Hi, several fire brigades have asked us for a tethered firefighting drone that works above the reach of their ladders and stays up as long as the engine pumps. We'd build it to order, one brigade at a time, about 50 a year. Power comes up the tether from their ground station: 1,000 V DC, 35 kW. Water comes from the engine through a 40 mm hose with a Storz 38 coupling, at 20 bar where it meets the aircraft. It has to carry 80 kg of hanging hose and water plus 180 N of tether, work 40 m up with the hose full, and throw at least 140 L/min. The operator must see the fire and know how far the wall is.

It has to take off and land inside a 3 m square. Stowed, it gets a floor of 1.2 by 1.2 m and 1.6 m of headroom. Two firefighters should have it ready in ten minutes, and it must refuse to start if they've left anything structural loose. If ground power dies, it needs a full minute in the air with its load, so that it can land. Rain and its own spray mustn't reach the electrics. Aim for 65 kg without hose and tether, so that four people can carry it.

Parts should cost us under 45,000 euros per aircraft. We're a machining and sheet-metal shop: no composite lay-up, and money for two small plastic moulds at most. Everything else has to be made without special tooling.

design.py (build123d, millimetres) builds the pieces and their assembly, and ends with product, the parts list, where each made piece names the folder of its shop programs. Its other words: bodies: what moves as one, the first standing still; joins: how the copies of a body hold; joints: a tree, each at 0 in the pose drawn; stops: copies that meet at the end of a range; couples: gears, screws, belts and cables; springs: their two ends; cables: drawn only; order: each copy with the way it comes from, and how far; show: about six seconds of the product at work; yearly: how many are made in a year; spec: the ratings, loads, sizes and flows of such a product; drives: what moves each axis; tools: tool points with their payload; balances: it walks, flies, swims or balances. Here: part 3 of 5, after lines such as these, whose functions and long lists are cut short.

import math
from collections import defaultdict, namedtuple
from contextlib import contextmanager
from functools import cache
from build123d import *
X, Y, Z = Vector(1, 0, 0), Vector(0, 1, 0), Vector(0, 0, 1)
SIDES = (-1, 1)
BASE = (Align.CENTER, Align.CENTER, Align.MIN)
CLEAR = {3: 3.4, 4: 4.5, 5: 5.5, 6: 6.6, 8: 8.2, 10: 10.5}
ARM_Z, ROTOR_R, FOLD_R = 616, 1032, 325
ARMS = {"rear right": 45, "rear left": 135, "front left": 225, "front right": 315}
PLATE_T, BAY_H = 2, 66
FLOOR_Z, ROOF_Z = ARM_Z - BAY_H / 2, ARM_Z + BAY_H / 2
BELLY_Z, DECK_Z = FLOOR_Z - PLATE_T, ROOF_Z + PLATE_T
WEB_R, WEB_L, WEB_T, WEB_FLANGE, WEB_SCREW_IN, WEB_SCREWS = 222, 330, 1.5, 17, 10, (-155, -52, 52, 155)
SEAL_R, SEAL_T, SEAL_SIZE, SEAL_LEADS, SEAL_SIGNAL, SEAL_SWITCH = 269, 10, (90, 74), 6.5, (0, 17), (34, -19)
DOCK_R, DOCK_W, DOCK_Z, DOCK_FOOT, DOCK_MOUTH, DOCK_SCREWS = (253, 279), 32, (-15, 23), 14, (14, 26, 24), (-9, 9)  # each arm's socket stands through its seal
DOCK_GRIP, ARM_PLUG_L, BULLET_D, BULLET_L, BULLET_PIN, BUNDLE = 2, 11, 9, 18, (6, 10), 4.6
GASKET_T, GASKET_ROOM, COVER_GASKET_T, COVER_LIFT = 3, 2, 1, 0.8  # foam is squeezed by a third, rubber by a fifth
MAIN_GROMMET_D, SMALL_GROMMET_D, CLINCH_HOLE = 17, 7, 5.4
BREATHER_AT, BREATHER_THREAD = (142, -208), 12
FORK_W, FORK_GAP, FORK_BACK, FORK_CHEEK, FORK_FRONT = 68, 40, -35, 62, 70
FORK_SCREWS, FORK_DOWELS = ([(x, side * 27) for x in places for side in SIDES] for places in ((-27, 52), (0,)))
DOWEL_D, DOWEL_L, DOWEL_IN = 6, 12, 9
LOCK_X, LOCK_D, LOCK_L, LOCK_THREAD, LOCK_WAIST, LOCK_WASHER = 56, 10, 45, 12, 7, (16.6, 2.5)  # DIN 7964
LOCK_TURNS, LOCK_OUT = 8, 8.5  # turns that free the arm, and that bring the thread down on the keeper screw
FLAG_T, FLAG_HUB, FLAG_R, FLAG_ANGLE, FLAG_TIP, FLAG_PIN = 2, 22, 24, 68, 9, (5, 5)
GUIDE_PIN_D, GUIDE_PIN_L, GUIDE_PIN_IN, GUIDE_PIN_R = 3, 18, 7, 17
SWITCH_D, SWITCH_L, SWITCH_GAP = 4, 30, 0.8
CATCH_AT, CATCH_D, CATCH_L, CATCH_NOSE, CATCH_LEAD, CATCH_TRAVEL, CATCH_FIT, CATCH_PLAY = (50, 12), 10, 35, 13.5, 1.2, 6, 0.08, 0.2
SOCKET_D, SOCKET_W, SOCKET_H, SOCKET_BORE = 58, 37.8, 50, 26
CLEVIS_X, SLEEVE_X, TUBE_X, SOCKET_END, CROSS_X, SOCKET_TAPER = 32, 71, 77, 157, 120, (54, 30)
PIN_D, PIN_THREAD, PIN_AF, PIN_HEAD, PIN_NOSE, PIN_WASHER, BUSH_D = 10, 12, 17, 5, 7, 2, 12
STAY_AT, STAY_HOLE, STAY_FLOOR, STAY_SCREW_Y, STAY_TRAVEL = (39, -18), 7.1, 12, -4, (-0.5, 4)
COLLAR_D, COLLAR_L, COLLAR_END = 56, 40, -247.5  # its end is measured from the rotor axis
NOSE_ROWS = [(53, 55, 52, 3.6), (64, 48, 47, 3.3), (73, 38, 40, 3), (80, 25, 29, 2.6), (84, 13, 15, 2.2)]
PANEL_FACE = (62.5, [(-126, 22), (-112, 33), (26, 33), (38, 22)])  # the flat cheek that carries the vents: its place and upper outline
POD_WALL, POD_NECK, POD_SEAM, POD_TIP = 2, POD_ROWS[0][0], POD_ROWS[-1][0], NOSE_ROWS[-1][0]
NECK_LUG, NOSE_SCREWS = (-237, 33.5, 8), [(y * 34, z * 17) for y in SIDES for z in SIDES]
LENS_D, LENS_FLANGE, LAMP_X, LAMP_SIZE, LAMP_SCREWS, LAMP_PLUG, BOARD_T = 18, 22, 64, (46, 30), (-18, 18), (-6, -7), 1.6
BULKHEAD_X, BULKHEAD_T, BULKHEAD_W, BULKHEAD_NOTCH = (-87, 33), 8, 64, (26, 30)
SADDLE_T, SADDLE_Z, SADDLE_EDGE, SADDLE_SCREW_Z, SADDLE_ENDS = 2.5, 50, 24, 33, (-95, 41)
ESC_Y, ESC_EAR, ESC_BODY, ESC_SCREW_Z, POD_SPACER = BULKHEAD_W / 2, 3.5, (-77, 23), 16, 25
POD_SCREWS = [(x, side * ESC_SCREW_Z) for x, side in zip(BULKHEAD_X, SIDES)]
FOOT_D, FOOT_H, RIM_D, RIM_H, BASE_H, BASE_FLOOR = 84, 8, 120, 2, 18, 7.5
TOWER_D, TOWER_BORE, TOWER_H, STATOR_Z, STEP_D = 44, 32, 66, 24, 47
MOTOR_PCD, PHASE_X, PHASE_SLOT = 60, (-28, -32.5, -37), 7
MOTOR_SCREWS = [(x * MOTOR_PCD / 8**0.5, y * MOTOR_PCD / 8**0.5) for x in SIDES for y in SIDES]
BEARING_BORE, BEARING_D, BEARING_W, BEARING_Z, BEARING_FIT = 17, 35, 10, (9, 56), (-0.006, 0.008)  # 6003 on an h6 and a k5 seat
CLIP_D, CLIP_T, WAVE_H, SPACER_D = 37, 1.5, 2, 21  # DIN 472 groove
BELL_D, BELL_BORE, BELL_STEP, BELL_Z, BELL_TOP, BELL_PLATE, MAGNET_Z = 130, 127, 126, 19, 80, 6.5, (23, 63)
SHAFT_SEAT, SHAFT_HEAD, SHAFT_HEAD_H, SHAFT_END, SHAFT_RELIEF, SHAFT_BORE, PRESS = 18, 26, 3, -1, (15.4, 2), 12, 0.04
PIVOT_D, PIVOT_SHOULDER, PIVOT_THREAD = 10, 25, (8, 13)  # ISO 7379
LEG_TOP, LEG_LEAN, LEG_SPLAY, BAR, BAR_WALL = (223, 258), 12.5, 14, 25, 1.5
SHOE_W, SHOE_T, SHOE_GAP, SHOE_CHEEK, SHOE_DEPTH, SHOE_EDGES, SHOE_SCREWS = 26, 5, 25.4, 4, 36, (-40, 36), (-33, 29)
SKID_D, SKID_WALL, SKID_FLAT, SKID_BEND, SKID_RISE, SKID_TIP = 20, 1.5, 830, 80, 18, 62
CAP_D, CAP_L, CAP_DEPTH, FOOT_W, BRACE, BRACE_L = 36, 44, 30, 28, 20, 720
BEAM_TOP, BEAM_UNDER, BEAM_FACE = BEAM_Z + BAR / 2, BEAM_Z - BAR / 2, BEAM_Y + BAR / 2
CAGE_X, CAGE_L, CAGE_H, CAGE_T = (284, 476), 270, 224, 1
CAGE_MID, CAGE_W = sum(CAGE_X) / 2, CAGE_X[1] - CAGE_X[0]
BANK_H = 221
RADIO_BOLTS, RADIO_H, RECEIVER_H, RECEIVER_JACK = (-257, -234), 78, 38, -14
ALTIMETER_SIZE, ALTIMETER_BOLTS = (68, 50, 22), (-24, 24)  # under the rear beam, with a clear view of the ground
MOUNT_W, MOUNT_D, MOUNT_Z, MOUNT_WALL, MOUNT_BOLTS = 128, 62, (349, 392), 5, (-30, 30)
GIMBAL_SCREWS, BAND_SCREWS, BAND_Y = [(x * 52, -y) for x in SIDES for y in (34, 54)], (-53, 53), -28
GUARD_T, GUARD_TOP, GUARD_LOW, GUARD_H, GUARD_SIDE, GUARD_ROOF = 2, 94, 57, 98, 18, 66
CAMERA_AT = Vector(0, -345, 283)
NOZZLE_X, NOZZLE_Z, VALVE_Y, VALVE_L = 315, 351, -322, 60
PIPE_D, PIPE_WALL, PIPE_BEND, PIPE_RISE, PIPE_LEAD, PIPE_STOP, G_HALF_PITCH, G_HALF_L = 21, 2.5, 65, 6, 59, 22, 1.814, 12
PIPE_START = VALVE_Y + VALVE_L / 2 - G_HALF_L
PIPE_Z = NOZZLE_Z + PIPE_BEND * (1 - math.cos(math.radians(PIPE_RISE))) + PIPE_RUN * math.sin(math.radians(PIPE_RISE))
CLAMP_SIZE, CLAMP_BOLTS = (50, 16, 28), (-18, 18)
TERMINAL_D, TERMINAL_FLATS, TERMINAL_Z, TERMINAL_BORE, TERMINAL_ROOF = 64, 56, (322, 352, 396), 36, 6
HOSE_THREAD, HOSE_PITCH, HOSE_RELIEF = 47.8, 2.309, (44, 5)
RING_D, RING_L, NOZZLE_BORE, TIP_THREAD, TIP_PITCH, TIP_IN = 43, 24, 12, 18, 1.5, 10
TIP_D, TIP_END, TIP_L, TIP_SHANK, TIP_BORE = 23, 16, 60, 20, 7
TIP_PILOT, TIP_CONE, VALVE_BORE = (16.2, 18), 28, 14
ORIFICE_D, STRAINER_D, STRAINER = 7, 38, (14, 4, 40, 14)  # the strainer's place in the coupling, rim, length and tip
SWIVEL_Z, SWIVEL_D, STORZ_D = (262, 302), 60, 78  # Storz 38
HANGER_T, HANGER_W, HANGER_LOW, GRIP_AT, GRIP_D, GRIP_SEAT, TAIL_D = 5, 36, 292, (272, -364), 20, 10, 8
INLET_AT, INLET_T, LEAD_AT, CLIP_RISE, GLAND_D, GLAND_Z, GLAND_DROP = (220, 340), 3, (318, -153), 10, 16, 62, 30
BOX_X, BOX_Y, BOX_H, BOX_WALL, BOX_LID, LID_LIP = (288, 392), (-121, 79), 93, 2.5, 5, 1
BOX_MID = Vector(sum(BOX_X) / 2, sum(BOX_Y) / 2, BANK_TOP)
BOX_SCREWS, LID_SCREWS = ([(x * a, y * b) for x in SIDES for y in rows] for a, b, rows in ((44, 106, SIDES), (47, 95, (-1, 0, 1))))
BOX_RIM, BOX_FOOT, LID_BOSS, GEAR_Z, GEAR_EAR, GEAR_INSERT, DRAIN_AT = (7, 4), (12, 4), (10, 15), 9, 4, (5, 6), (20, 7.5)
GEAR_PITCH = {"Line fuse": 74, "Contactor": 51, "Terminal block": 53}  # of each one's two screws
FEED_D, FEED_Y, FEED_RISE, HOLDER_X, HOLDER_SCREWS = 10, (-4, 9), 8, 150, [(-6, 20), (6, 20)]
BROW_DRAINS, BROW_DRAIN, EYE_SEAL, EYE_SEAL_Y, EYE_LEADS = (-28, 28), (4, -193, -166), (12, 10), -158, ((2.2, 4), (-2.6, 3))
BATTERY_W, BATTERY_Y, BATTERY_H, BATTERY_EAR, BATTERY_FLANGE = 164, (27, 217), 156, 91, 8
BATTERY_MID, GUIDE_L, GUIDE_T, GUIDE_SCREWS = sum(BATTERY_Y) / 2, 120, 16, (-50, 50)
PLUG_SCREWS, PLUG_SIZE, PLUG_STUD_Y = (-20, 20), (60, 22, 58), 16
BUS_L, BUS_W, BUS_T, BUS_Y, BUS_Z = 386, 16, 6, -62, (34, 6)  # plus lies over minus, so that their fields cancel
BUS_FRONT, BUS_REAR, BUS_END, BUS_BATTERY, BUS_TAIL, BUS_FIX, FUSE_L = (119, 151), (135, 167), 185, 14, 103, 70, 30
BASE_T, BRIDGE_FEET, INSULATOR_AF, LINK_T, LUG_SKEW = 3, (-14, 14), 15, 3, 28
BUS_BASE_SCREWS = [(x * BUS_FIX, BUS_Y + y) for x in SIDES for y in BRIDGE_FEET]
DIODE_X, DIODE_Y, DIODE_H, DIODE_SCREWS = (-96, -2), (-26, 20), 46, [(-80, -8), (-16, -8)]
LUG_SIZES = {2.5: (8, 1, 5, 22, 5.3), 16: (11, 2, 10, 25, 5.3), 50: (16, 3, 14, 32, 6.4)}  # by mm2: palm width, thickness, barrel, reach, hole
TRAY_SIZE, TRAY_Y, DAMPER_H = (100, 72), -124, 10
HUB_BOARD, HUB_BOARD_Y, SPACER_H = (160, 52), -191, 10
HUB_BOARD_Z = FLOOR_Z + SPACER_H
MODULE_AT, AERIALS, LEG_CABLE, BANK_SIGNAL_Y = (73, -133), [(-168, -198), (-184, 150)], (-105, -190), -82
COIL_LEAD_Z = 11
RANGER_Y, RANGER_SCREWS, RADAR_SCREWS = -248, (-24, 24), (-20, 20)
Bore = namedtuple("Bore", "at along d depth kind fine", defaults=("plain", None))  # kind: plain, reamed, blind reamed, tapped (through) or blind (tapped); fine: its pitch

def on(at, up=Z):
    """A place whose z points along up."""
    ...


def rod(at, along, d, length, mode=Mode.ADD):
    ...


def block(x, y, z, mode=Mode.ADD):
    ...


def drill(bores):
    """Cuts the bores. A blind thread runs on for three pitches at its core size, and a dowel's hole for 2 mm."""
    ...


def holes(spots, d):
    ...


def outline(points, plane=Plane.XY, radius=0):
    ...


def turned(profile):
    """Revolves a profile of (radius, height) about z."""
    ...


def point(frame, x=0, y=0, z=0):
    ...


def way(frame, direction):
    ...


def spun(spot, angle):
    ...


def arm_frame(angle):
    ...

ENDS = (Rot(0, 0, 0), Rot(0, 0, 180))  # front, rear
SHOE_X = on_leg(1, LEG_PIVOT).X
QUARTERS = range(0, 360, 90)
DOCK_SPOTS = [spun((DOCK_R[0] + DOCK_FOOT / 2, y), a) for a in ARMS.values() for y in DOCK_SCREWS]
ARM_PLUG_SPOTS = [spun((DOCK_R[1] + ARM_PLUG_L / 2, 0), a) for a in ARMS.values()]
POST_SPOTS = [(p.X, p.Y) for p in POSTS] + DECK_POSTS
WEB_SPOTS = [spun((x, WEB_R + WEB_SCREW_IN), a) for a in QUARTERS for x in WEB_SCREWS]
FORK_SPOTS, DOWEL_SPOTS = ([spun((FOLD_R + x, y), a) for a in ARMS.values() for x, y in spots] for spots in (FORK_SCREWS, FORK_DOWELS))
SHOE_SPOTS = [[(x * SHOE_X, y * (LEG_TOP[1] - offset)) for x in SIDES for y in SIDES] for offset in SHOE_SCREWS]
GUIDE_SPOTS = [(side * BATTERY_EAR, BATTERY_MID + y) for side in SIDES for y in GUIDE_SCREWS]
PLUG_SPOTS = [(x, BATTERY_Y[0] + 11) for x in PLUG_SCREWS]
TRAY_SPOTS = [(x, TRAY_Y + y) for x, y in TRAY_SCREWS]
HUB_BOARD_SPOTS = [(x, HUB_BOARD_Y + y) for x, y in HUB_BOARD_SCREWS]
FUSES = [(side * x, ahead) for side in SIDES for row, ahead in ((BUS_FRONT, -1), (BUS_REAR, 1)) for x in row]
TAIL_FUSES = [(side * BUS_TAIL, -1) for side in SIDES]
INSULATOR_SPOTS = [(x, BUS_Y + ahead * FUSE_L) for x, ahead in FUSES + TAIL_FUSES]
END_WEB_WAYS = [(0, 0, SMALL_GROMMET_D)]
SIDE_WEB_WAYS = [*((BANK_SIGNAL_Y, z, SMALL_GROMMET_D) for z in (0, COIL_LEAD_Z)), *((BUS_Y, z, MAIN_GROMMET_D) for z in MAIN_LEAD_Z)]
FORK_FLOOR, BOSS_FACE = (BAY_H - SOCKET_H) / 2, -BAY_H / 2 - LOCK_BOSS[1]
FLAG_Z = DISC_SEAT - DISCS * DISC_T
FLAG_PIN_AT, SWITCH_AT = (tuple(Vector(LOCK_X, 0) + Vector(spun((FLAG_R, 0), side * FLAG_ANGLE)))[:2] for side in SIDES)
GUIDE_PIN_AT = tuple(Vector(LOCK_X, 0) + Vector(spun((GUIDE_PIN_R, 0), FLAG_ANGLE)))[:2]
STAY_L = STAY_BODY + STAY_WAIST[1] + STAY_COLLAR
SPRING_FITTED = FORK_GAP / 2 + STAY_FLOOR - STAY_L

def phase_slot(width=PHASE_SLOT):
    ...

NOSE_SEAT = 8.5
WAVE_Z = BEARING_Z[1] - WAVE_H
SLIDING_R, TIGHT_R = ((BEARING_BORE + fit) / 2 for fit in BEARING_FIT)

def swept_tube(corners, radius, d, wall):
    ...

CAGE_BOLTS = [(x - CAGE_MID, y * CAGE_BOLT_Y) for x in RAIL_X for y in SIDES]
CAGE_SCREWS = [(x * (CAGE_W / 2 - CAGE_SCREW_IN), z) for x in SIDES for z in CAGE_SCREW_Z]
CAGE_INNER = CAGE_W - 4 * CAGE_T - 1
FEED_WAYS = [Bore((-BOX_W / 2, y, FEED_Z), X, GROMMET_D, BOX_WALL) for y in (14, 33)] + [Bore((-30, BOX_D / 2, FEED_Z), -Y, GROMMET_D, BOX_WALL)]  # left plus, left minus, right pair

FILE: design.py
# ---------------------------------------------------------------- water line

def make_water_pipe(side):
    """From a valve, under the beam and inward to the hose terminal."""
    knee = PIPE_LEAD + PIPE_BEND * math.tan(math.radians(PIPE_RISE / 2))
    corner = Vector(0, -PIPE_START, PIPE_Z - NOZZLE_Z)
    return swept_tube([Vector(), Vector(0, knee, 0), corner, corner - X * side * (NOZZLE_X - PIPE_STOP)], PIPE_BEND, PIPE_D, PIPE_WALL)


CLAMP_BORES = [Bore((x, 0, 0), -Z, 5, 14, "blind") for x in CLAMP_BOLTS]
CLAMP_EYE = Bore((0, -CLAMP_SIZE[1] / 2, NOZZLE_Z - BEAM_UNDER), Y, PIPE_D + 0.2, CLAMP_SIZE[1])


def clamp_face():
    with BuildSketch() as sketch:
        Rectangle(CLAMP_SIZE[0], CLAMP_SIZE[2], align=(Align.CENTER, Align.MAX))
        fillet(sketch.vertices().group_by(Axis.Y)[0], 8)
    return sketch.sketch


def make_pipe_holder():
    with BuildPart() as part:
        extrude(clamp_face().moved(Plane.XZ.location), CLAMP_SIZE[1] / 2, both=True)
        drill(CLAMP_BORES + [CLAMP_EYE])
    return part.part


TERMINAL_NECK, TERMINAL_H = TERMINAL_Z[1] - TERMINAL_Z[0], TERMINAL_Z[2] - TERMINAL_Z[0]
TERMINAL_BORES = [Bore((side * TERMINAL_D / 2, 0, PIPE_Z - TERMINAL_Z[0]), -side * X, d, depth) for side in SIDES
                  for d, depth in ((PIPE_D + 0.1, TERMINAL_D / 2 - PIPE_STOP), (ORIFICE_D, TERMINAL_D / 2 - 16))]


def make_hose_terminal():
    """Takes the hose and its whole weight under the middle of the aircraft."""
    thread, relief = HOSE_THREAD / 2, HOSE_RELIEF[0] / 2
    with BuildPart() as part:
        turned([(TERMINAL_BORE / 2, 0), (thread - 2, 0), (thread, 2), (thread, TERMINAL_NECK - HOSE_RELIEF[1]), (relief, TERMINAL_NECK - HOSE_RELIEF[1]),
                (relief, TERMINAL_NECK), (TERMINAL_D / 2, TERMINAL_NECK), (TERMINAL_D / 2, TERMINAL_H), (0, TERMINAL_H),
                (0, TERMINAL_H - TERMINAL_ROOF), (TERMINAL_BORE / 2, TERMINAL_H - TERMINAL_ROOF)])
        block((-TERMINAL_D, TERMINAL_D), (-TERMINAL_FLATS / 2, TERMINAL_FLATS / 2), (0, TERMINAL_H), Mode.INTERSECT)
        drill(TERMINAL_BORES)
    return part.part


NOZZLE_RELIEF, TIP_RELIEF = (18.2, 3), (15.8, 2.5)


def male_thread(d, length, relief):
    """The profile of a threaded spigot below z = 0, from its lead-in up to the shoulder."""
    return [(d / 2 - 1.2, -length), (d / 2, -length + 1.2), (d / 2, -relief[1]), (relief[0] / 2, -relief[1]), (relief[0] / 2, 0)]


NOZZLE_BORE_DEPTH = TIP_IN + 4
NOZZLE_FLOOR = RING_L - TIP_PILOT[1] - 0.2
NOZZLE_CONE = [(VALVE_BORE / 2, -G_HALF_L), (NOZZLE_BORE / 2, 0)]
TIP_SPIGOT = [(TIP_PILOT[0] / 2, -TIP_PILOT[1]), (TIP_PILOT[0] / 2, -TIP_IN - 0.3), (TIP_THREAD / 2, -TIP_IN + 0.6)]
TIP_THROAT = [(NOZZLE_BORE / 2, -TIP_PILOT[1]), (TIP_BORE / 2, TIP_CONE - TIP_PILOT[1])]


def make_nozzle_body():
    core = (TIP_THREAD - TIP_PITCH) / 2
    with BuildPart() as part:
        turned([*NOZZLE_CONE[::-1], *male_thread(PIPE_D, G_HALF_L, NOZZLE_RELIEF), (RING_D / 2 - 1, 0), (RING_D / 2, 1), (RING_D / 2, RING_L - 3),
                (RING_D / 2 - 3, RING_L), (TIP_THREAD / 2, RING_L), (TIP_THREAD / 2, RING_L - NOZZLE_BORE_DEPTH), (core, RING_L - NOZZLE_BORE_DEPTH),
                (core, NOZZLE_FLOOR), (NOZZLE_BORE / 2, NOZZLE_FLOOR)])
    return part.part


def make_nozzle_tip():
    """A smooth bore: its pilot fills the body's pocket, and a slim cone leads into a parallel throat."""
    with BuildPart() as part:
        turned([*TIP_THROAT[::-1], *TIP_SPIGOT, *male_thread(TIP_THREAD, TIP_IN, TIP_RELIEF)[2:], (TIP_D / 2, 0), (TIP_D / 2, TIP_SHANK), (TIP_END / 2, TIP_L - 1),
                (TIP_END / 2 - 1, TIP_L), (TIP_BORE / 2, TIP_L)])
    return part.part


# ---------------------------------------------------------------- standard parts

HEADS = {"Cap screw": ("ISO4762", {4: (7, 4), 5: (8.5, 5), 6: (10, 6)}), "Button screw": ("ISO7380", {3: (5.7, 1.65), 4: (7.6, 2.2), 5: (9.5, 2.75)}),
         "Tapping screw": ("TAPPING", {2.9: (5.5, 2.4), 4.2: (8, 3.1)})}


def hexagon(across_flats, low, high, mode=Mode.ADD):
    with BuildSketch(Plane.XY.offset(low)) as sketch:
        RegularPolygon(across_flats / 2, 6, major_radius=False)
    extrude(sketch.sketch, high - low, mode=mode)


def make_screw(kind, d, length):
    head, height = HEADS[kind][1][d]
    crown = [(head / 2, height * 0.9), (head * 0.45, height)] if kind == "Cap screw" else [(head / 2, height * 0.15), (head * 0.44, height * 0.5), (head * 0.3, height)]
    tip = [(d * 0.1, -length), (d / 2, -length + d * 0.8)] if kind == "Tapping screw" else [(d * 0.39, -length), (d / 2, -length + d * 0.12)]
    with BuildPart() as part:
        turned([(0, -length), *tip, (d / 2, 0), (head / 2, 0), *crown, (0, height)])
        hexagon(d * (0.8 if kind == "Cap screw" else 0.6), height * 0.45, height, Mode.SUBTRACT)
    return part.part


def make_shoulder_screw():
    with BuildPart() as part:
        add(make_ring(0, (16, 0, 7), (PIVOT_D - 0.03, -PIVOT_SHOULDER, 0), (PIVOT_THREAD[0], -PIVOT_SHOULDER - PIVOT_THREAD[1], -PIVOT_SHOULDER)))
        chamfer(part.edges().sort_by(Axis.Z)[-1], 0.6)
        hexagon(5, 3, 7, Mode.SUBTRACT)
    return part.part


def make_lock_screw():
    with BuildPart() as part:
        hexagon(16, 0, 6.4)
        neck, radius, waist = LOCK_WASHER[1] + FLAG_T, LOCK_D / 2, LOCK_WAIST / 2
        turned([(0, -LOCK_L), (radius, -LOCK_L), (radius, LOCK_THREAD - LOCK_L), (waist, LOCK_THREAD - LOCK_L), (waist, -neck - 3), (radius, -neck), (radius, 0), (0, 0)])
        chamfer(part.edges().sort_by(Axis.Z)[0], 0.8)
    return part.part


def make_flag_pin():
    with BuildPart() as part:
        add(make_ring(0, (9, 0, 4), (FLAG_PIN[0], -FLAG_PIN[1], 0), (4, -FLAG_PIN[1] - 6, 0)))
        hexagon(3, 1.5, 4, Mode.SUBTRACT)
    return part.part


def make_dowel(d, length):
    with BuildPart() as part:
        Cylinder(d / 2, length, align=BASE)
        chamfer(part.edges().filter_by(GeomType.CIRCLE), d / 10)
    return part.part


def make_bearing_clip():
    with BuildPart() as part:
        add(make_ring(CLIP_D - 6, (CLIP_D, -CLIP_T, 0)))
        block((0, CLIP_D), (-4, 4), (-CLIP_T, 0), Mode.SUBTRACT)
    return part.part


def make_lock_nut(d, across_flats, height, overall):
    with BuildPart() as part:
        hexagon(across_flats, 0, height)
        Cylinder(0.45 * across_flats, overall, align=BASE)
        Cylinder(d / 2, overall, align=BASE, mode=Mode.SUBTRACT)
    return part.part


def make_nut(d, across_flats, height):
    with BuildPart() as part:
        hexagon(across_flats, 0, height)
        Cylinder(d / 2, height, align=BASE, mode=Mode.SUBTRACT)
    return part.part


def make_ring(bore, *steps):
    """A round part of steps (diameter, from, to) about one bore."""
    with BuildPart() as part:
        for d, low, high in steps:
            rod((0, 0, low), Z, d, high - low)
        if bore:
            Cylinder(bore / 2, 400, mode=Mode.SUBTRACT)
    return part.part


def make_grommet(bore, hole, panel):
    return make_ring(bore, (hole + 3, -2, 0), (hole, 0, panel), (hole + 2, panel, panel + 2))


# ---------------------------------------------------------------- bought units

def make_stator():
    """24 wound teeth on a spoked carrier."""
    stack = MAGNET_Z[1] - MAGNET_Z[0] - 2
    with BuildPart() as part:
        with BuildSketch(Plane.XY.offset(STATOR_Z)):
            Circle(43)
            with PolarLocations(49, 24):
                Rectangle(16, 6)
            with PolarLocations(57.3, 24):
                Rectangle(2.4, 12.5)
        extrude(amount=stack)
        with BuildSketch(Plane.XY.offset(STATOR_Z - 4)):
            with PolarLocations(49.5, 24):
                Rectangle(12, 10.4)
        extrude(amount=stack + 8)
        drill([Bore((0, 0, STATOR_Z), Z, TOWER_D, stack)] + [Bore((*spun((32, 0), a), STATOR_Z), Z, 13, stack) for a in range(30, 360, 60)])
    return part.part


def make_magnet_ring():
    """28 magnets on their steel sleeve."""
    with BuildPart() as part:
        with BuildSketch(Plane.XY.offset(MAGNET_Z[0])):
            Circle(BELL_BORE / 2 - 0.04)
            Circle(61.8, mode=Mode.SUBTRACT)
            with PolarLocations(60.8, 28):
                Rectangle(2.6, 11.5)
        extrude(amount=MAGNET_Z[1] - MAGNET_Z[0])
    return part.part


NUT_H = 8.7


def make_shaft_nut():
    with BuildPart() as part:
        turned([(BEARING_BORE / 2, 0), (11.2, 0), (14, -1.2), (14, -6), (12, -NUT_H), (BEARING_BORE / 2, -NUT_H)])
        with PolarLocations(14, 4):
            Box(4, 4, 2 * NUT_H, mode=Mode.SUBTRACT)
    return part.part


ESC_PORT_Y = 44


def make_motor_controller():
    with BuildPart() as part:
        block((BULKHEAD_X[0] - 6, BULKHEAD_X[1] + 6), (ESC_Y, ESC_Y + ESC_EAR), (-22, 22))
        block(ESC_BODY, (ESC_Y + ESC_EAR, 50), (-27, 27))
        for z in range(-24, 25, 6):
            block(ESC_BODY, (50, 57), (z - 1, z + 1))
        block((PHASE_X[2] - 5, PHASE_X[0] + 5), (26.5, ESC_Y), (-10, 10))
        drill([Bore((x, ESC_Y, side * ESC_SCREW_Z), Y, CLEAR[4], ESC_EAR) for x in BULKHEAD_X for side in SIDES])
        drill([Bore((ESC_BODY[0], ESC_PORT_Y, side * BUNDLE), X, *BULLET_PIN) for side in SIDES])
    return part.part


DOCK_BORES = [Bore((DOCK_R[0] + DOCK_FOOT / 2, y, -BAY_H / 2), Z, 4, 10) for y in DOCK_SCREWS]
ARM_PLUG_BORE = Bore((DOCK_R[1] + ARM_PLUG_L / 2, 0, BAY_H / 2), -Z, 4, 10)


def dock_mouth(mode):
    """Keyed by one cut corner."""
    depth, half, high = DOCK_MOUTH[0], DOCK_MOUTH[1] / 2, DOCK_MOUTH[2] / 2
    extrude(outline([(-half, -high), (half, -high), (half, high - 3), (half - 3, high), (-half, high)], Plane.YZ.offset(DOCK_R[1])), depth, dir=-X, mode=mode)


def make_arm_socket():
    with BuildPart() as part:
        block(DOCK_R, (-DOCK_W / 2, DOCK_W / 2), DOCK_Z)
        block((DOCK_R[0], DOCK_R[0] + DOCK_FOOT), (-DOCK_W / 2, DOCK_W / 2), (-BAY_H / 2, 0))
        dock_mouth(Mode.SUBTRACT)
        drill(DOCK_BORES)
    return part.part


def make_arm_plug():
    """A screw through the deck locks it by its lug."""
    ends = (DOCK_R[1], DOCK_R[1] + ARM_PLUG_L)
    with BuildPart() as part:
        block(ends, (-DOCK_W / 2, DOCK_W / 2), DOCK_Z)
        block(ends, (-6, 6), (0, BAY_H / 2))
        dock_mouth(Mode.ADD)
        drill([ARM_PLUG_BORE])
    return part.part


POD_SPACER_BORES = [Bore((0, 0, POD_SPACER), -Z, 4, 9)]

def make_pod_spacer():
    with BuildPart() as part:
        hexagon(7, 0, POD_SPACER)
        rod((0, 0, 0), -Z, 4, 10)
        drill(POD_SPACER_BORES)
    return part.part


def make_phase_grommet():
    with BuildPart() as part:
        for width, low, high in ((PHASE_SLOT + 4, -SADDLE_T - 1.5, -SADDLE_T), (PHASE_SLOT, -SADDLE_T, BASE_FLOOR)):
            extrude(phase_slot(width).moved(Pos(0, 0, low)), high - low)
        extrude(phase_slot(PHASE_SLOT - 2.2), BASE_H, both=True, mode=Mode.SUBTRACT)
    return part.part


def make_skid_cap():
    with BuildPart() as part:
        with Locations((0, 0, -CAP_DEPTH)):
            Cylinder(CAP_D / 2, CAP_L, align=BASE)
        fillet(part.edges().sort_by(Axis.Z)[-1], 16)
        fillet(part.edges().sort_by(Axis.Z)[0], 6)
        rod((0, 0, 0), -Z, 0.97 * SKID_D, CAP_DEPTH, Mode.SUBTRACT)
    return part.part


def make_tube_plug(size):
    with BuildPart() as part:
        Box(size, size, 2, align=BASE)
        chamfer(part.edges().group_by(Axis.Z)[-1], 1)
        Box(size - 2 * BAR_WALL, size - 2 * BAR_WALL, 8, align=(Align.CENTER, Align.CENTER, Align.MAX))
    return part.part


BANK_TERMINAL, BANK_LEAD_Y, BANK_LEAD_Z, BANK_INLETS = 305, (BUS_Y + 16, BUS_Y), 10, {-1: (-400, sum(FEED_Y) / 2), 1: (BOX_MID.X + FEED_WAYS[2].at[0], BOX_Y[1] + 36)}


def bank_bores(side):
    top = [Bore((side * (BOX_MID.X + x - CAGE_MID), BOX_MID.Y + y, BANK_H), -Z, 4, 10) for x, y in BOX_SCREWS]
    ends = [Bore((x, y * (CAGE_L / 2 - CAGE_T), z - CAGE_T), -y * Y, 4, 10) for x, z in CAGE_SCREWS for y in SIDES]
    return top + ends + [Bore((side * x, y, 0), Z, 5, 12) for x, y in CAGE_BOLTS]


def make_converter(side):
    # Two fans on the outer face blow through to louvres on the inner one
    half = CAGE_INNER / 2
    with BuildPart() as part:
        Box(CAGE_INNER, CAGE_L - 2 * CAGE_T, BANK_H, align=BASE)
        fillet(part.edges().filter_by(Axis.X), 3)
        with BuildSketch(Plane.YZ.offset(side * half)):
            with Locations((-64, BANK_H / 2), (64, BANK_H / 2)):
                Circle(58)
                Circle(20, mode=Mode.SUBTRACT)
                with PolarLocations(38, 7):
                    Rectangle(44, 12, rotation=25, mode=Mode.SUBTRACT)
        extrude(amount=-side * 20, mode=Mode.SUBTRACT)
        with BuildSketch(Plane.YZ.offset(-side * half)):
            with Locations((0, BANK_H / 2)):
                with GridLocations(0, 20, 1, 8):
                    Rectangle(230, 12)
        extrude(amount=side * 10, mode=Mode.SUBTRACT)
        block((side * (BANK_TERMINAL - CAGE_MID), side * (BANK_TERMINAL + 22 - CAGE_MID)), (BANK_SIGNAL_Y - 6, BANK_LEAD_Y[0] + 10), (BANK_H, BANK_H + 20))
        with Locations((BANK_INLETS[side][0] - side * CAGE_MID, BANK_INLETS[side][1], BANK_H)):
            Box(24, 30, 12, align=BASE)
        drill(bank_bores(side))
    return part.part


def make_battery():
    length, deck = BATTERY_Y[1] - BATTERY_Y[0], BAY_H + PLATE_T
    with BuildPart() as part:
        half = BATTERY_W / 2
        extrude(outline([(-half, 0), (half, 0), (half, 110), (half - 6, BATTERY_H), (6 - half, BATTERY_H), (-half, 110)], Plane.XZ, 5), length / 2, both=True)
        with BuildSketch():
            RectangleRounded(BATTERY_W + 0.2, length + 0.2, 8)
        extrude(amount=BATTERY_H, mode=Mode.INTERSECT)
        with BuildSketch(Plane.XY.offset(deck + GASKET_ROOM)):  # presses on the gasket
            RectangleRounded(BATTERY_W + 2 * BATTERY_FLANGE, length + 2 * BATTERY_FLANGE, 12)
        extrude(amount=6 - GASKET_ROOM)
        for side in SIDES:
            block((side * (half + BATTERY_FLANGE - 2), side * (BATTERY_EAR + 9)), (-14, 14), (deck + GASKET_ROOM, deck + 6))
            block((side * (half + BATTERY_FLANGE), side * (BATTERY_EAR + 9)), (-14, 14), (deck, deck + 6))
        with BuildSketch(Plane.YZ):
            with Locations((0, BATTERY_H)):
                RectangleRounded(130, 60, 14)
                RectangleRounded(110, 42, 8, mode=Mode.SUBTRACT)
        extrude(amount=12, both=True)
        block((-31, 31), (-length / 2, -length / 2 + 23), (0, 58), Mode.SUBTRACT)
        drill([Bore((side * BATTERY_EAR, 0, deck), Z, CLEAR[5], 6) for side in SIDES])
    return part.part


def make_case(size, bores=(), radius=3):
    """A small unit's case, standing on z = 0."""
    with BuildPart() as part:
        with BuildSketch():
            RectangleRounded(size[0], size[1], radius)
        extrude(amount=size[2])
        chamfer(part.edges().group_by(Axis.Z)[-1], 1)
        drill(bores)
    return part.part


BUS_TOPS = [z + BUS_T for z in BUS_Z]
BATTERY_PLUG_BORES = [Bore((x, 0, 0), Z, 4, 10) for x in PLUG_SCREWS] + [
    Bore((side * BUS_BATTERY, PLUG_STUD_Y - PLUG_SPOTS[0][1], z), -Z, 6, 9) for side, z in zip(SIDES, BUS_TOPS)]
DIODE_BORES = [Bore((x, y, 0), Z, 4, 10) for x, y in DIODE_SCREWS]
INSULATOR_BORES = [Bore((0, 0, 0), Z, 5, 9), Bore((0, 0, BUS_TOPS[0]), -Z, 5, 9)]
ALTIMETER_BORES = [Bore((x, 0, 0), Z, 5, 12) for x in ALTIMETER_BOLTS]
DAMPER_BORES = [Bore((0, 0, 0), Z, 3, 4.6), Bore((0, 0, DAMPER_H), -Z, 3, 4.6)]
SPACER_BORES = [Bore((0, 0, SPACER_H), -Z, 3, SPACER_H)]
RANGER_AHEAD = 9
RANGER_BORES = [Bore((x, -RANGER_AHEAD, 0), Z, 4, 10) for x in RANGER_SCREWS]
RADAR_BORES = [Bore((x, 0, 0), Z, 4, 10) for x in RADAR_SCREWS]
RADIO_MID, SMA_D, SMA_PITCH = sum(RADIO_BOLTS) / 2, 6.35, 0.706


def radio_bores(height, jack=0):
    return [Bore((x - RADIO_MID, 0, 0), Z, 5, 12) for x in RADIO_BOLTS] + [Bore((jack, 0, height), -Z, SMA_D, 8)]


def make_damper():
    with BuildPart() as part:
        Cylinder(5, DAMPER_H, align=BASE)
        drill(DAMPER_BORES)
    return part.part


def make_battery_socket():
    with BuildPart() as part:
        add(make_case(PLUG_SIZE))
        for x, y, z in (bore.at for bore in BATTERY_PLUG_BORES[2:]):
            block((x - 10, x + 10), (y - 8, 0), (z - 10, z))
        drill(BATTERY_PLUG_BORES)
    return part.part


def make_battery_switch():
    """Its tabs are bolted on the plus bar and on the socket's plus terminal."""
    with BuildPart() as part:
        block(DIODE_X, DIODE_Y, (0, DIODE_H))
        block((-BUS_BATTERY - 12, 0), (PLUG_STUD_Y - 10, DIODE_Y[1]), (0, DIODE_H), Mode.SUBTRACT)
        block((-BUS_BATTERY - 10, 10 - BUS_BATTERY), (BUS_Y - 8, PLUG_STUD_Y + 8), (BUS_TOPS[0], BUS_TOPS[0] + LINK_T))
        drill(DIODE_BORES + [Bore((-BUS_BATTERY, y, BUS_TOPS[0]), Z, CLEAR[6], LINK_T) for y in (BUS_Y, PLUG_STUD_Y)])
    return part.part


def make_insulator():
    """A glass-polyester post. The fuse is clamped on the face of its brass insert, which stands proud."""
    with BuildPart() as part:
        with BuildSketch():
            RegularPolygon(INSULATOR_AF / 2, 6, major_radius=False, rotation=30)
        extrude(amount=BUS_TOPS[0] - 0.5)
        Cylinder(5.5, BUS_TOPS[0], align=BASE)
        drill(INSULATOR_BORES)
    return part.part


def make_laser_ranger():
    with BuildPart() as part:
        add(make_case((68, 50, 51), RANGER_BORES, 5))
        block((-25, 25), (-20, 20), (51, 69))
        drill([Bore((x, 25, 30), -Y, 18, 1.5) for x in (-13, 13)])  # its windows look forward
    return part.part


def make_nose_radar():
    with BuildPart() as part:
        add(make_case((66, 68, 18), RADAR_BORES, 6))
        with BuildSketch(Plane.XY.offset(18)):
            with Locations((0, 12.5)):
                RectangleRounded(62, 39, 5)
        extrude(amount=4)
        block((-33, 33), (-12, -10.5), (17, 18), Mode.SUBTRACT)
        block((-0.75, 0.75), (-34, -12), (17, 18), Mode.SUBTRACT)
    return part.part


def make_antenna(length):
    with BuildPart() as part:
        turned([(0, -6), (SMA_D / 2, -6), (SMA_D / 2, 0), (5.5, 0), (5.5, 30), (2, length - 2), (1, length), (0, length)])
    return part.part


def make_gnss_antenna():
    with BuildPart() as part:
        Cylinder(13.5, 58, align=BASE)
        fillet(part.edges().sort_by(Axis.Z)[-1], 8)
        rod((0, 0, 0), -Z, 8, 11)
    return part.part


def make_fuse():
    with BuildPart() as part:
        with BuildSketch():
            RectangleRounded(12, FUSE_L + 11, 2)
            holes([(0, side * FUSE_L / 2) for side in SIDES], 5.3)
        extrude(amount=1)
        Box(12, 14, 7, align=BASE)
    return part.part


def make_lug(section):
    width, thickness, barrel, reach, hole = LUG_SIZES[section]
    with BuildPart() as part:
        block((-width / 2, reach - 14), (-width / 2, width / 2), (0, thickness))
        rod((reach, 0, barrel / 2), -X, barrel - 0.2, 16)
        drill([Bore((0, 0, 0), Z, hole, thickness)])
    return part.part


GIMBAL_TOP = MOUNT_Z[0] - GUARD_T - CAMERA_AT.Z
GIMBAL_SPOTS = [(x, y - BEAM_FACE - CAMERA_AT.Y) for x, y in GIMBAL_SCREWS]


def make_gimbal_yoke():
    """Damped top plate, stem and yoke, with the tilt motor in one arm and a bearing in the other."""
    with BuildPart() as part:
        block((-58, 58), (0, 36), (GIMBAL_TOP - 3, GIMBAL_TOP))
        block((-12, 12), (-8, 36), (GIMBAL_TOP - 17, GIMBAL_TOP - 1))
        block((-44, 44), (-8, 8), (46, 52))
        for side, d in ((-1, 22), (1, 36)):
            block((side * 38, side * 44), (-8, 8), (0, 50))
            rod((side * 28.1, 0, 0), side * X, d, 17)
        drill([Bore((-36, 0, 0), X, 8.06, 72)] + [Bore((x, y, GIMBAL_TOP), -Z, CLEAR[4], 3) for x, y in GIMBAL_SPOTS])
    return part.part


def make_camera_head():
    with BuildPart() as part:
        Box(56, 56, 56)
        fillet(part.edges().filter_by(Axis.Y), 12)
        rod((0, -28, 0), -Y, 52, 6)
        for d, depth in ((46, 1.5), (40, 3), (34, 5)):  # the stepped hood of its lens
            rod((0, -34, 0), Y, d, depth, Mode.SUBTRACT)
        rod((-35.9, 0, 0), X, 8, 71.8)
    return part.part


def make_ring_screw():
    with BuildPart() as part:
        turned([(0, -14), (2.5, -14), (2.5, 0), (6, 0), (6, 4), (2.5, 7), (2.5, 12), (0, 12)])
        with Locations(Pos(0, 0, 22) * Rot(90, 0, 0)):
            Torus(11, 1.2)
    return part.part


VALVE_PLUG, VALVE_SEAT = 22, VALVE_L / 2 - G_HALF_L
VALVE_OUTLET = Bore((0, -VALVE_L / 2, 0), Y, PIPE_D, G_HALF_L + 0.3)
VALVE_INLET = Bore((0, VALVE_L / 2, 0), -Y, PIPE_D, G_HALF_L)


def make_valve_body():
    with BuildPart() as part:
        with BuildSketch(Plane.XZ.offset(VALVE_L / 2)):
            RegularPolygon(13.5, 6, major_radius=False)
        extrude(amount=-VALVE_L / 2 - 14)
        rod((0, 0, 0), Y, 18, VALVE_SEAT)
        rod((0, VALVE_SEAT, 0), -Y, PIPE_D - 0.4, 2)
        rod((0, 0, -15), Z, 28, 34)
        rod((0, 0, -15), -Z, 9, 12)  # drain plug
        drill([Bore((0, -VALVE_L / 2, 0), Y, VALVE_BORE, VALVE_L), Bore((0, 0, -12), Z, VALVE_PLUG + 0.06, 24), Bore((0, 0, 0), Z, 10.06, 19), VALVE_OUTLET])
    return part.part


def make_valve_nut():
    """The union nut, which draws the valve's flat seal onto the pipe's end while the valve stands still."""
    with BuildPart() as part:
        with BuildSketch(Plane.XZ.offset(-VALVE_L / 2)):
            RegularPolygon(12.5, 6, major_radius=False)
        extrude(amount=G_HALF_L + 3.6)
        drill([VALVE_INLET._replace(depth=G_HALF_L + 2), VALVE_INLET._replace(d=18.2, depth=VALVE_L)])
    return part.part


def make_valve_handle():
    """The closing member with its stem and red wing."""
    with BuildPart() as part:
        turned([(0, -11.95), (VALVE_PLUG / 2, -11.95), (VALVE_PLUG / 2, 11.95), (5, 11.95), (5, 19.1), (0, 19.1)])
        loft([outline([(x * w, y * l) for x, y in ((-1, -1), (1, -1), (1, 1), (-1, 1))], Plane.XY.offset(z), 4) for z, w, l in ((19.1, 11, 12), (56, 7, 17))])
        fillet(part.faces().sort_by(Axis.Z)[-1].edges(), 3)
        drill([Bore((0, -VALVE_L / 2, 0), Y, VALVE_BORE, VALVE_L)])
    return part.part


def make_tether_grip():
    """The tether's jacket and braid end in it; its cores go on to the plug."""
    with BuildPart() as part:
        turned([(4.5, 12), (GRIP_D / 2, 12), (GRIP_D / 2, 0), (14, 0), (14, -28), (9, -62), (7.1, -62), (7.1, -GRIP_SEAT), (4.5, -GRIP_SEAT)])
    return part.part


def make_tether_plug():
    with BuildPart() as part:
        turned([(0, -10), (8, -10), (8, 0), (13, 0), (13, 16), (7, 30), (0, 30)])
    return part.part


def make_tether_socket():
    with BuildPart() as part:
        turned([(0, -30), (7, -30), (8, -12), (GRIP_D / 2, -12), (GRIP_D / 2, 0), (14, 0), (14, 4), (8, 4), (8, -6), (0, -6)])
    return part.part


def make_line_gland():
    """An elbow, with its mouth downward."""
    reach = BOX_Y[0] - LEAD_AT[1]
    with BuildPart() as part:
        rod((0, 0, -9), Z, GLAND_D, reach + 9)
        hexagon(20, 0, 4)
        with Locations((0, 0, reach)):
            Sphere(9.5)
        rod((0, 0, reach), -Y, 18, GLAND_DROP)
        rod((0, 12 - GLAND_DROP, reach), -Y, 21, 10)
    return part.part


def make_switchgear(piece, case):
    """A case on a foot with two screw holes."""
    with BuildPart() as part:
        add(case)
        with BuildSketch():
            SlotCenterToCenter(GEAR_PITCH[piece], 9, rotation=90)
            holes([(0, side * GEAR_PITCH[piece] / 2) for side in SIDES], CLEAR[4])
        extrude(amount=GEAR_EAR)
    return part.part


def make_strainer():
    """The flow presses its rim on a step in the coupling. Four ribs lead to its tip; the mesh between them is left undrawn."""
    (_, rim, length, tip), radius, seat = STRAINER, TERMINAL_BORE / 2, STRAINER_D / 2 + PRESS
    with BuildPart() as part:
        turned([(radius - 2, 0), (seat, 0), (seat, rim), (radius - 1, rim), (tip / 2, length), (0, length), (0, length - 1), (tip / 2 - 0.8, length - 1), (radius - 2, rim)])
        with BuildSketch(Plane.XY.offset(rim + 1)):
            with GridLocations(radius + 3, radius + 3, 2, 2):
                Rectangle(radius, radius)
        extrude(amount=length - rim - 4, mode=Mode.SUBTRACT)
    return part.part


def make_eye_seal():
    with BuildPart() as part:
        add(make_ring(0, (EYE_SEAL[0] + 1.4, -EYE_SEAL[1], 0), (EYE_SEAL[0] + 4, 0, 2)))
        drill([Bore((x, 0, 2), -Z, d, EYE_SEAL[1] + 2) for x, d in EYE_LEADS])
    return part.part


def make_breather():
    with BuildPart() as part:
        add(make_ring(0, (BREATHER_THREAD, -9, 0), (22, 0, 10)))
        fillet(part.edges().sort_by(Axis.Z)[-1], 2)
    return part.part


def make_swivel_body():
    """Screws onto the hose terminal, and seats on its end."""
    with BuildPart() as part:
        rod((0, 0, SWIVEL_Z[1]), Z, SWIVEL_D, TERMINAL_Z[0] + 22 - SWIVEL_Z[1])
        drill([Bore((0, 0, SWIVEL_Z[1]), Z, TERMINAL_BORE, 50), Bore((0, 0, TERMINAL_Z[0]), Z, HOSE_THREAD, 50)])
        drill([Bore((0, 0, SWIVEL_Z[1]), Z, 46.1, 14.05), Bore((0, 0, SWIVEL_Z[1] + 7.95), Z, 52.1, 6.1)])
    return part.part


def make_swivel_coupling():
    """Its two claws take the hose's coupling."""
    low, high = SWIVEL_Z
    with BuildPart() as part:
        add(make_ring(0, (STORZ_D, low + 8, low + 24), (50, low + 24, high - 0.1), (46, low + 24, high + 14), (52, high + 8, high + 14)))
        for side in SIDES:
            block((side * 26, side * 31), (-9, 9), (low, low + 8))
            block((side * 26, side * 34), (-9, 9), (low, low + 3))
        drill([Bore((0, 0, low), Z, TERMINAL_BORE, 60), Bore((0, 0, low), Z, STRAINER_D, sum(STRAINER[:2]))])
    return part.part


# ---------------------------------------------------------------- layout and order of assembly

# Screws in tapped metal go in with medium threadlocker; the four lock screws, which are undone at every folding, have wedge-lock washers.
places, bodies, joins, joints, stops, couples, springs, drives, screws = defaultdict(list), {"frame": []}, [], [], [], [], [], [], {}
order = []
steps = [order]


def numbers(vector):
    return [round(v, 4) + 0 for v in vector]


def put(piece, place, body="frame"):
    places[piece].append(place)
    name = f"{piece}-{len(places[piece])}"
    bodies.setdefault(body, []).append(name)
    return name


def step(names, source, travel):
    steps[-1].append({"put": names, "from": numbers(source), "travel": travel})


def fit(piece, place, body="frame", source=Z, travel=80, join=None):
    """Puts one copy in as a step. It comes from source, a direction of its own; join is (other copy, kind)."""
    name = put(piece, place, body)
    step([name], way(place, source), travel)
    if join:
        joins.append([name, *join])
    return name


def fit_all(piece, many, body="frame", travel=80):
    """Puts in several copies that come the same way, along their z."""
    names = [put(piece, place, body) for place in many]
    step(names, way(many[0], Z), travel)
    return names


def drive_screws(kind, d, length, spots, up=Z, frame=Location(), body="frame", travel=0):
    piece = f"{kind} {'' if kind == 'Tapping screw' else 'M'}{d}x{length}"
    screws[piece] = (kind, d, length)
    return fit_all(piece, [frame * on(spot, up) for spot in spots], body, travel or length + 4)


def bolt(length, spots, up, grip, frame=Location(), travel=0):
    """M5 button screws through a grip, with lock nuts."""
    drive_screws("Button screw", 5, length, spots, up, frame, travel=travel)
    fit_all("Lock nut", [frame * on(Vector(spot) - up * grip, -up) for spot in spots], travel=14)


def press_in(piece, many, host, kind="press", travel=10):
    joins.extend([name, host, kind] for name in fit_all(piece, many, travel=travel))


@contextmanager
def group(name, source, travel):
    steps.append([])
    yield
    inner = steps.pop()
    steps[-1].append({"group": name, "steps": inner})
    step([f"@{name}"], source, travel)


def at_height(spots, z):
    return [(spot[0], spot[1], z) for spot in map(tuple, spots)]


def hinge(name, parent, place, **more):
    joints.append({"name": name, "type": "hinge", "on": parent, "moves": name, "at": numbers(place.position), "axis": numbers(way(place, Z)), **more})


def lay_web(angle):
    piece, ways = ("Side web", SIDE_WEB_WAYS) if angle % 180 else ("Web", END_WEB_WAYS)
    quarter = Rot(0, 0, angle)
    place = quarter * Pos(0, WEB_R, ARM_Z) * Rot(-90, 0, 0) * Rot(0, 0, 180 * (angle == 270))
    with group(f"web {angle}", Z, 80):
        web = fit(piece, place)
        for side in SIDES:
            press_in("Clinch nut", [quarter * on((x, WEB_R + WEB_SCREW_IN, ARM_Z - side * (BAY_H / 2 - WEB_T)), side * Z) for x in WEB_SCREWS], web)
        for x, y, d in ways:
            unused = angle == 0 or (angle == 90 and y == COIL_LEAD_Z)
            grommet = "Main grommet" if d == MAIN_GROMMET_D else "Blind grommet" if unused else "Signal grommet"
            fit(grommet, place * Pos(x, y), source=-Z, travel=10, join=(web, "snap"))


def lay_centre_frame():
    steps[-1].append({"put": [put("Bottom plate", Pos(0, 0, BELLY_Z))]})
    fit("Grommet", Pos(*LEG_CABLE, BELLY_Z), source=-Z, travel=10, join=("Bottom plate-1", "snap"))  # filled with sealant round its leads
    for name, angle in ARMS.items():
        pivot = arm_frame(angle) * Pos(FOLD_R, 0, 0)
        with group(f"{name} fork", Z, 80):
            fork = fit("Fork", pivot)
            for side in SIDES:  # they carry the arm's moment into the plates, 6 kN a face
                press_in("Dowel", [pivot * on((x, y, side * (BAY_H / 2 - DOWEL_IN)), side * Z) for x, y in FORK_DOWELS], fork, travel=12)
            press_in("Guide pin", [pivot * on((*GUIDE_PIN_AT, BOSS_FACE + GUIDE_PIN_IN), -Z)], fork)  # keeps the flag under the switch
            fit("Fold switch", pivot * Pos(*SWITCH_AT, FLAG_Z + SWITCH_GAP), travel=32, join=(fork, "glue"))  # set on the bench to switch at 10 kN, then bonded
    drive_screws("Button screw", 5, 10, at_height(FORK_SPOTS, BELLY_Z), -Z)
    for angle in QUARTERS:
        lay_web(angle)
    for angle in ARMS.values():
        with group(f"corner {angle}", Z, 80):  # the socket comes with its tails, whose lugs go on the busbars next
            socket = fit("Arm socket", arm_frame(angle))
            seal = fit("Corner seal", arm_frame(angle) * Plane.YZ.offset(SEAL_R).location, travel=15, join=(socket, "glue"))  # with sealant, as on the floor
            joins.append([seal, "Bottom plate-1", "glue"])
    fit_all("Post", [Pos(*spot, FLOOR_Z) for spot in POST_SPOTS])
    for length, spots in ((6, WEB_SPOTS), (10, POST_SPOTS + DOCK_SPOTS)):
        drive_screws("Button screw", 4, length, at_height(spots, BELLY_Z), -Z)
    for end in ENDS:
        for side in SIDES:
            fit("Leg shoe", end * Pos(side * SHOE_X, -LEG_TOP[1], BELLY_Z), source=-Z)
    drive_screws("Cap screw", 5, 14, at_height(SHOE_SPOTS[0] + SHOE_SPOTS[1], BELLY_Z - SHOE_T), -Z)
    fit_all("Lock nut", [Pos(*spot) for spot in at_height(SHOE_SPOTS[0], FLOOR_Z)])


def lug_place(x, y, z, heading):
    return Pos(x, y, z) * Rot(0, 0, heading)


PLUS_Z, MINUS_Z = (FLOOR_Z + z for z in BUS_TOPS)


def fused_lugs(x, ahead, skew):
    """Plus on the far end of a fuse; minus on the lower bar, turned to pass between the insulators."""
    return lug_place(x, BUS_Y + ahead * FUSE_L, PLUS_Z + 1, 90 * ahead), lug_place(x, BUS_Y, MINUS_Z, 90 * ahead + skew * math.copysign(1, x))


BRANCH_LUGS = {fuse: fused_lugs(*fuse, LUG_SKEW) for fuse in FUSES}
TAIL_LUGS = [fused_lugs(*fuse, -LUG_SKEW) for fuse in TAIL_FUSES]
MAIN_LUGS = [[lug_place(-BUS_END, BUS_Y, z, 180), lug_place(BUS_END, BUS_Y, z, 0)] for z in (PLUS_Z, MINUS_Z)]


def lay_lugs(pole):
    for section, lugs, d, length in ((16, [pair[pole] for pair in BRANCH_LUGS.values()], 5, 8), (50, MAIN_LUGS[pole], 6, 10), (2.5, [pair[pole] for pair in TAIL_LUGS], 5, 8)):
        fit_all(f"Lug {section}", lugs)
        drive_screws("Cap screw", d, length, [point(lug, z=LUG_SIZES[section][1]) for lug in lugs])


def lay_power():
    fit("Battery socket", Pos(0, PLUG_SPOTS[0][1], FLOOR_Z))
    drive_screws("Button screw", 4, 10, at_height(PLUG_SPOTS, BELLY_Z), -Z)
    fit("Bus base", Pos(0, BUS_Y, FLOOR_Z))
    fit("Busbar", Pos(0, BUS_Y, MINUS_Z - BUS_T))
    fit_all("Bus bridge", [Pos(side * BUS_FIX, BUS_Y, FLOOR_Z) for side in SIDES])
    drive_screws("Tapping screw", 4.2, 16, at_height(BUS_BASE_SCREWS, BELLY_Z), -Z)
    fit("Battery link", Pos(BUS_BATTERY, (BUS_Y + PLUG_STUD_Y) / 2, MINUS_Z))
    drive_screws("Cap screw", 6, 10, [(BUS_BATTERY, y, MINUS_Z + LINK_T) for y in (BUS_Y, PLUG_STUD_Y)])
    lay_lugs(1)
    fit("Busbar", Pos(0, BUS_Y, PLUS_Z - BUS_T))
    drive_screws("Tapping screw", 4.2, 16, [(side * BUS_FIX, BUS_Y, PLUS_Z) for side in SIDES])
    fit_all("Insulator", [Pos(*spot, FLOOR_Z) for spot in INSULATOR_SPOTS])
    drive_screws("Button screw", 5, 8, at_height(INSULATOR_SPOTS, BELLY_Z), -Z)
    for piece, fuses in (("Fuse", FUSES), ("Tail fuse", TAIL_FUSES)):
        fit_all(piece, [Pos(x, BUS_Y + ahead * FUSE_L / 2, PLUS_Z) for x, ahead in fuses])
        drive_screws("Cap screw", 5, 8, [(x, BUS_Y, PLUS_Z + 1) for x, _ in fuses])
    lay_lugs(0)
    fit("Battery switch", Pos(0, 0, FLOOR_Z))
    drive_screws("Button screw", 4, 10, at_height(DIODE_SCREWS, BELLY_Z), -Z)
    drive_screws("Cap screw", 6, 10, [(-BUS_BATTERY, y, PLUS_Z + LINK_T) for y in (BUS_Y, PLUG_STUD_Y)])
    for side in SIDES:
        guide = fit("Battery guide", Pos(side * BATTERY_EAR, BATTERY_MID, FLOOR_Z))
        fit("Insert", Pos(side * BATTERY_EAR, BATTERY_MID, ROOF_Z), travel=12, join=(guide, "press"))  # melted in with a hot tip
    drive_screws("Tapping screw", 4.2, 13, at_height(GUIDE_SPOTS, BELLY_Z), -Z)


TRAY_TOP = FLOOR_Z + DAMPER_H + PLATE_T
AUTOPILOT_SIZE, MODULE_SIZE = (70, 44, 22), (34, 54, 16)


def lay_avionics():
    fit_all("Damper", [Pos(*spot, FLOOR_Z) for spot in TRAY_SPOTS])
    fit_all("Standoff", [Pos(*spot, FLOOR_Z) for spot in HUB_BOARD_SPOTS])
    drive_screws("Button screw", 3, 6, at_height(TRAY_SPOTS + HUB_BOARD_SPOTS, BELLY_Z), -Z)  # undone from below, they free tray and board
    tray = fit("Avionics tray", Pos(0, TRAY_Y, FLOOR_Z + DAMPER_H))
    drive_screws("Button screw", 3, 6, at_height(TRAY_SPOTS, TRAY_TOP))
    autopilot = fit("Autopilot", Pos(0, TRAY_Y, TRAY_TOP), join=(tray, "glue"))  # on foam tape, like the three modules
    fit("RTK receiver", Pos(0, TRAY_Y, TRAY_TOP + AUTOPILOT_SIZE[2]) * Rot(0, 0, 90), join=(autopilot, "glue"))
    for side in SIDES:
        fit("Power module", Pos(side * MODULE_AT[0], MODULE_AT[1], FLOOR_Z), join=("Bottom plate-1", "glue"))
    fit("Hub board", Pos(0, HUB_BOARD_Y, HUB_BOARD_Z))
    drive_screws("Button screw", 3, 6, at_height(HUB_BOARD_SPOTS, HUB_BOARD_Z + BOARD_T))
    fit("Laser ranger", Pos(0, RANGER_Y - RANGER_AHEAD, BELLY_Z) * Rot(180, 0, 0))
    drive_screws("Button screw", 4, 10, [(x, RANGER_Y, FLOOR_Z) for x in RANGER_SCREWS])


def motor_frames(angle):
    """For the upper and lower motor of an arm: its mounting face, and its rotor, whose hub lies fore and aft."""
    pod = arm_frame(angle) * Pos(ROTOR_R, 0, 0)
    faces = {"upper": pod * Pos(0, 0, SADDLE_Z), "lower": pod * Rot(180, 0, 0) * Pos(0, 0, SADDLE_Z)}
    return {level: (face, face * Rot(0, 0, turn * (90 - angle))) for (level, face), turn in zip(faces.items(), (1, -1))}


def lay_bearing(arm, rotor, place, source, travel):
    rings = [put("Bearing outer ring", place, arm), put("Bearing inner ring", place, rotor)]
    step(rings, way(place, source), travel)
    return rings


def lay_motor(arm, rotor, face, turning):
    """Each bearing has one tight ring, and is pressed by that ring: the lower one into the base, the upper one onto the shaft."""
    base = fit("Motor base", face, arm)
    outer, _ = lay_bearing(arm, rotor, face * Pos(0, 0, BEARING_Z[0]), -Z, 30)
    joins.append([outer, base, "press"])
    fit("Bearing clip", face * Pos(0, 0, BEARING_Z[0]), arm, -Z, 15, (base, "snap"))
    stator = fit("Stator", face, arm, join=(base, "glue"))
    fit("Wave spring", face * Pos(0, 0, WAVE_Z), arm, travel=20)
    fit("Bearing spacer", face * Pos(0, 0, BEARING_Z[0] + BEARING_W), rotor, travel=55)
    with group(rotor, way(face, Z), 90):
        bell = fit("Bell", turning, rotor)
        magnets = fit("Magnet ring", turning, rotor, -Z, 50, (bell, "glue"))
        shaft = fit("Motor shaft", turning, rotor, travel=90, join=(bell, "press"))
        _, inner = lay_bearing(arm, rotor, face * Pos(0, 0, BEARING_Z[1]), -Z, 75)
        joins.append([inner, shaft, "press"])
    fit("Shaft nut", turning * Pos(0, 0, BEARING_Z[0]), rotor, -Z, 20)
    fit("Motor saddle", face * Rot(180, 0, 0), arm, travel=20)
    drive_screws("Cap screw", 6, 10, at_height(MOTOR_SCREWS, -SADDLE_T), -Z, face, arm)
    fit("Phase grommet", face, arm, -Z, 16, (base, "press"))
    hinge(rotor, arm, on(face.position))
    drives.append({"joint": rotor, "by": [stator, magnets], "rated": 16, "peak": 26, "speed": 18000, "brake": False})


def lay_pod(name, angle, tube):
    pod = arm_frame(angle) * Pos(ROTOR_R, 0, 0)
    collar = pod * Pos(COLLAR_END - COLLAR_L, 0, 0) * Rot(0, 90, 0)
    fit("Collar", collar, name, travel=340)
    for side in SIDES:
        drive_screws("Button screw", 4, 6, [(0, side * COLLAR_D / 2, COLLAR_L / 2)], side * Y, collar, name)
    for x in BULKHEAD_X:
        fit("Bulkhead", pod * Plane.YZ.offset(x - BULKHEAD_T / 2).location, name, travel=150, join=(tube, "glue"))
    drive_screws("Cap screw", 4, 60, [(x, 0, BULKHEAD_NOTCH[1]) for x in BULKHEAD_X], Z, pod, name)
    for level, (face, turning) in motor_frames(angle).items():
        with group(f"{name} {level} motor", way(face, Z), 60):
            lay_motor(name, f"{name} {level} rotor", face, turning)
        for side in SIDES:
            drive_screws("Button screw", 5, 12, [(x, side * (ESC_Y + SADDLE_T), SADDLE_SCREW_Z - SADDLE_Z) for x in BULKHEAD_X], side * Y, face, name)
    halves = (pod, pod * Rot(180, 0, 0))
    for half in halves:
        controller = fit("Motor controller", half, name, Y, 40)
        for side in SIDES:
            fit("Controller plug", half * on((ESC_BODY[0], ESC_PORT_Y, side * BUNDLE), -X), name, travel=12, join=(controller, "press"))
        drive_screws("Button screw", 4, 10, [(x, ESC_Y + ESC_EAR, -z) for x, z in POD_SCREWS], Y, half, name)
        fit_all("Pod spacer", [half * on((x, ESC_Y + ESC_EAR, z), Y) for x, z in POD_SCREWS], name, 14)
    for half in halves:
        fit("Pod shell", half, name, Y)
        drive_screws("Button screw", 4, 10, [(x, PANEL_FACE[0], z) for x, z in POD_SCREWS], Y, half, name)
    for half in halves:
        drive_screws("Tapping screw", 2.9, 16, [(NECK_LUG[0], NECK_LUG[2], NECK_LUG[1])], Y, half, name)
    with group(f"{name} nose", way(pod, X), 50):
        nose = fit("Pod nose", pod, name)
        fit("Green lens" if "left" in name else "Red lens", pod * on((NOSE_ROWS[-2][0], 0, 0), X), name, -Z, 40, (nose, "glue"))
        fit("Lamp board", pod * Plane.YZ.offset(LAMP_X).location, name, -Z, 30)
        drive_screws("Tapping screw", 2.9, 9.5, [(LAMP_X, y, 0) for y in LAMP_SCREWS], -X, pod, name)
    drive_screws("Tapping screw", 2.9, 16, [(POD_SEAM + NOSE_SEAT, y, z) for y, z in NOSE_SCREWS], X, pod, name)


def unlocked(arm):
    return {f"{arm} lock.turn": 360 * LOCK_TURNS, f"{arm} catch": CATCH_TRAVEL}

def lay_stay(arm, pivot):
    stay, tip = f"{arm} stay", pivot * on((STAY_AT[0], -FORK_GAP / 2, STAY_AT[1]), -Y)
    floor = tip * Pos(0, 0, -STAY_L - SPRING_FITTED)
    spring, button = fit("Stay spring", floor, arm, travel=45), fit("Stay button", tip, stay, travel=35)
    screw = fit("Set screw", pivot * on((STAY_AT[0], STAY_SCREW_Y, -SOCKET_H / 2), -Z), arm, travel=10)
    joints.append({"name": stay, "type": "slide", "on": arm, "moves": stay, "at": numbers(tip.position), "axis": numbers(way(tip, Z)),
                   "range": list(STAY_TRAVEL), "after": {**unlocked(arm), arm: 90}})
    stops.extend({"joint": stay, "at": end, "between": [button, screw]} for end in STAY_TRAVEL)
    springs.append({"copy": spring, "from": [arm, numbers(floor.position)], "to": [stay, numbers(point(tip, z=-STAY_L))]})


def lay_arm(name, angle, number):
    """An arm is wired and closed on the bench, and goes on and off with the deck in place. Its leads have 80 mm to spare in the tube:
    with the arm drawn out so far, a finger reaches its plug through the deck's slot."""
    pivot = arm_frame(angle) * Pos(FOLD_R, 0, 0)
    fit("Arm plug", arm_frame(angle), source=X, travel=130)
    drive_screws("Button screw", 4, 10, [(*ARM_PLUG_SPOTS[number - 1], DECK_Z)])
    with group(name, way(pivot, X), 120):
        socket = fit("Socket", pivot, name)
        hinge(name, "frame", pivot * Rot(90, 0, 0), range=[0, 90], after=unlocked(name), holds_by=[f"Catch bolt-{number}", socket])
        fit("Thread insert", pivot * on((LOCK_X, 0, -SOCKET_H / 2), -Z), name, travel=15)
        for side in SIDES:
            fit("Bush", pivot * on((0, side * SOCKET_W / 2, 0), side * Y), name, travel=12, join=(socket, "press"))
        lay_stay(name, pivot)
        tube = fit("Arm tube", pivot * Pos(TUBE_X, 0, 0), name, X, 100, (socket, "glue"))
        for side in SIDES:
            drive_screws("Button screw", 4, 6, [(CROSS_X, 0, side * SOCKET_D / 2)], side * Z, pivot, name)
        lay_pod(name, angle, tube)
    for side in SIDES:
        cheek = pivot * on((0, side * FORK_W / 2, 0), side * Y)
        fit("Pin washer", cheek, travel=10)
        fit("Hinge pin", cheek * Pos(0, 0, PIN_WASHER), travel=26)
    stops.extend([{"joint": name, "at": 0, "between": [socket, f"Fork-{number}"]}, {"joint": name, "at": 90, "between": [socket, "Top plate-1"]}])
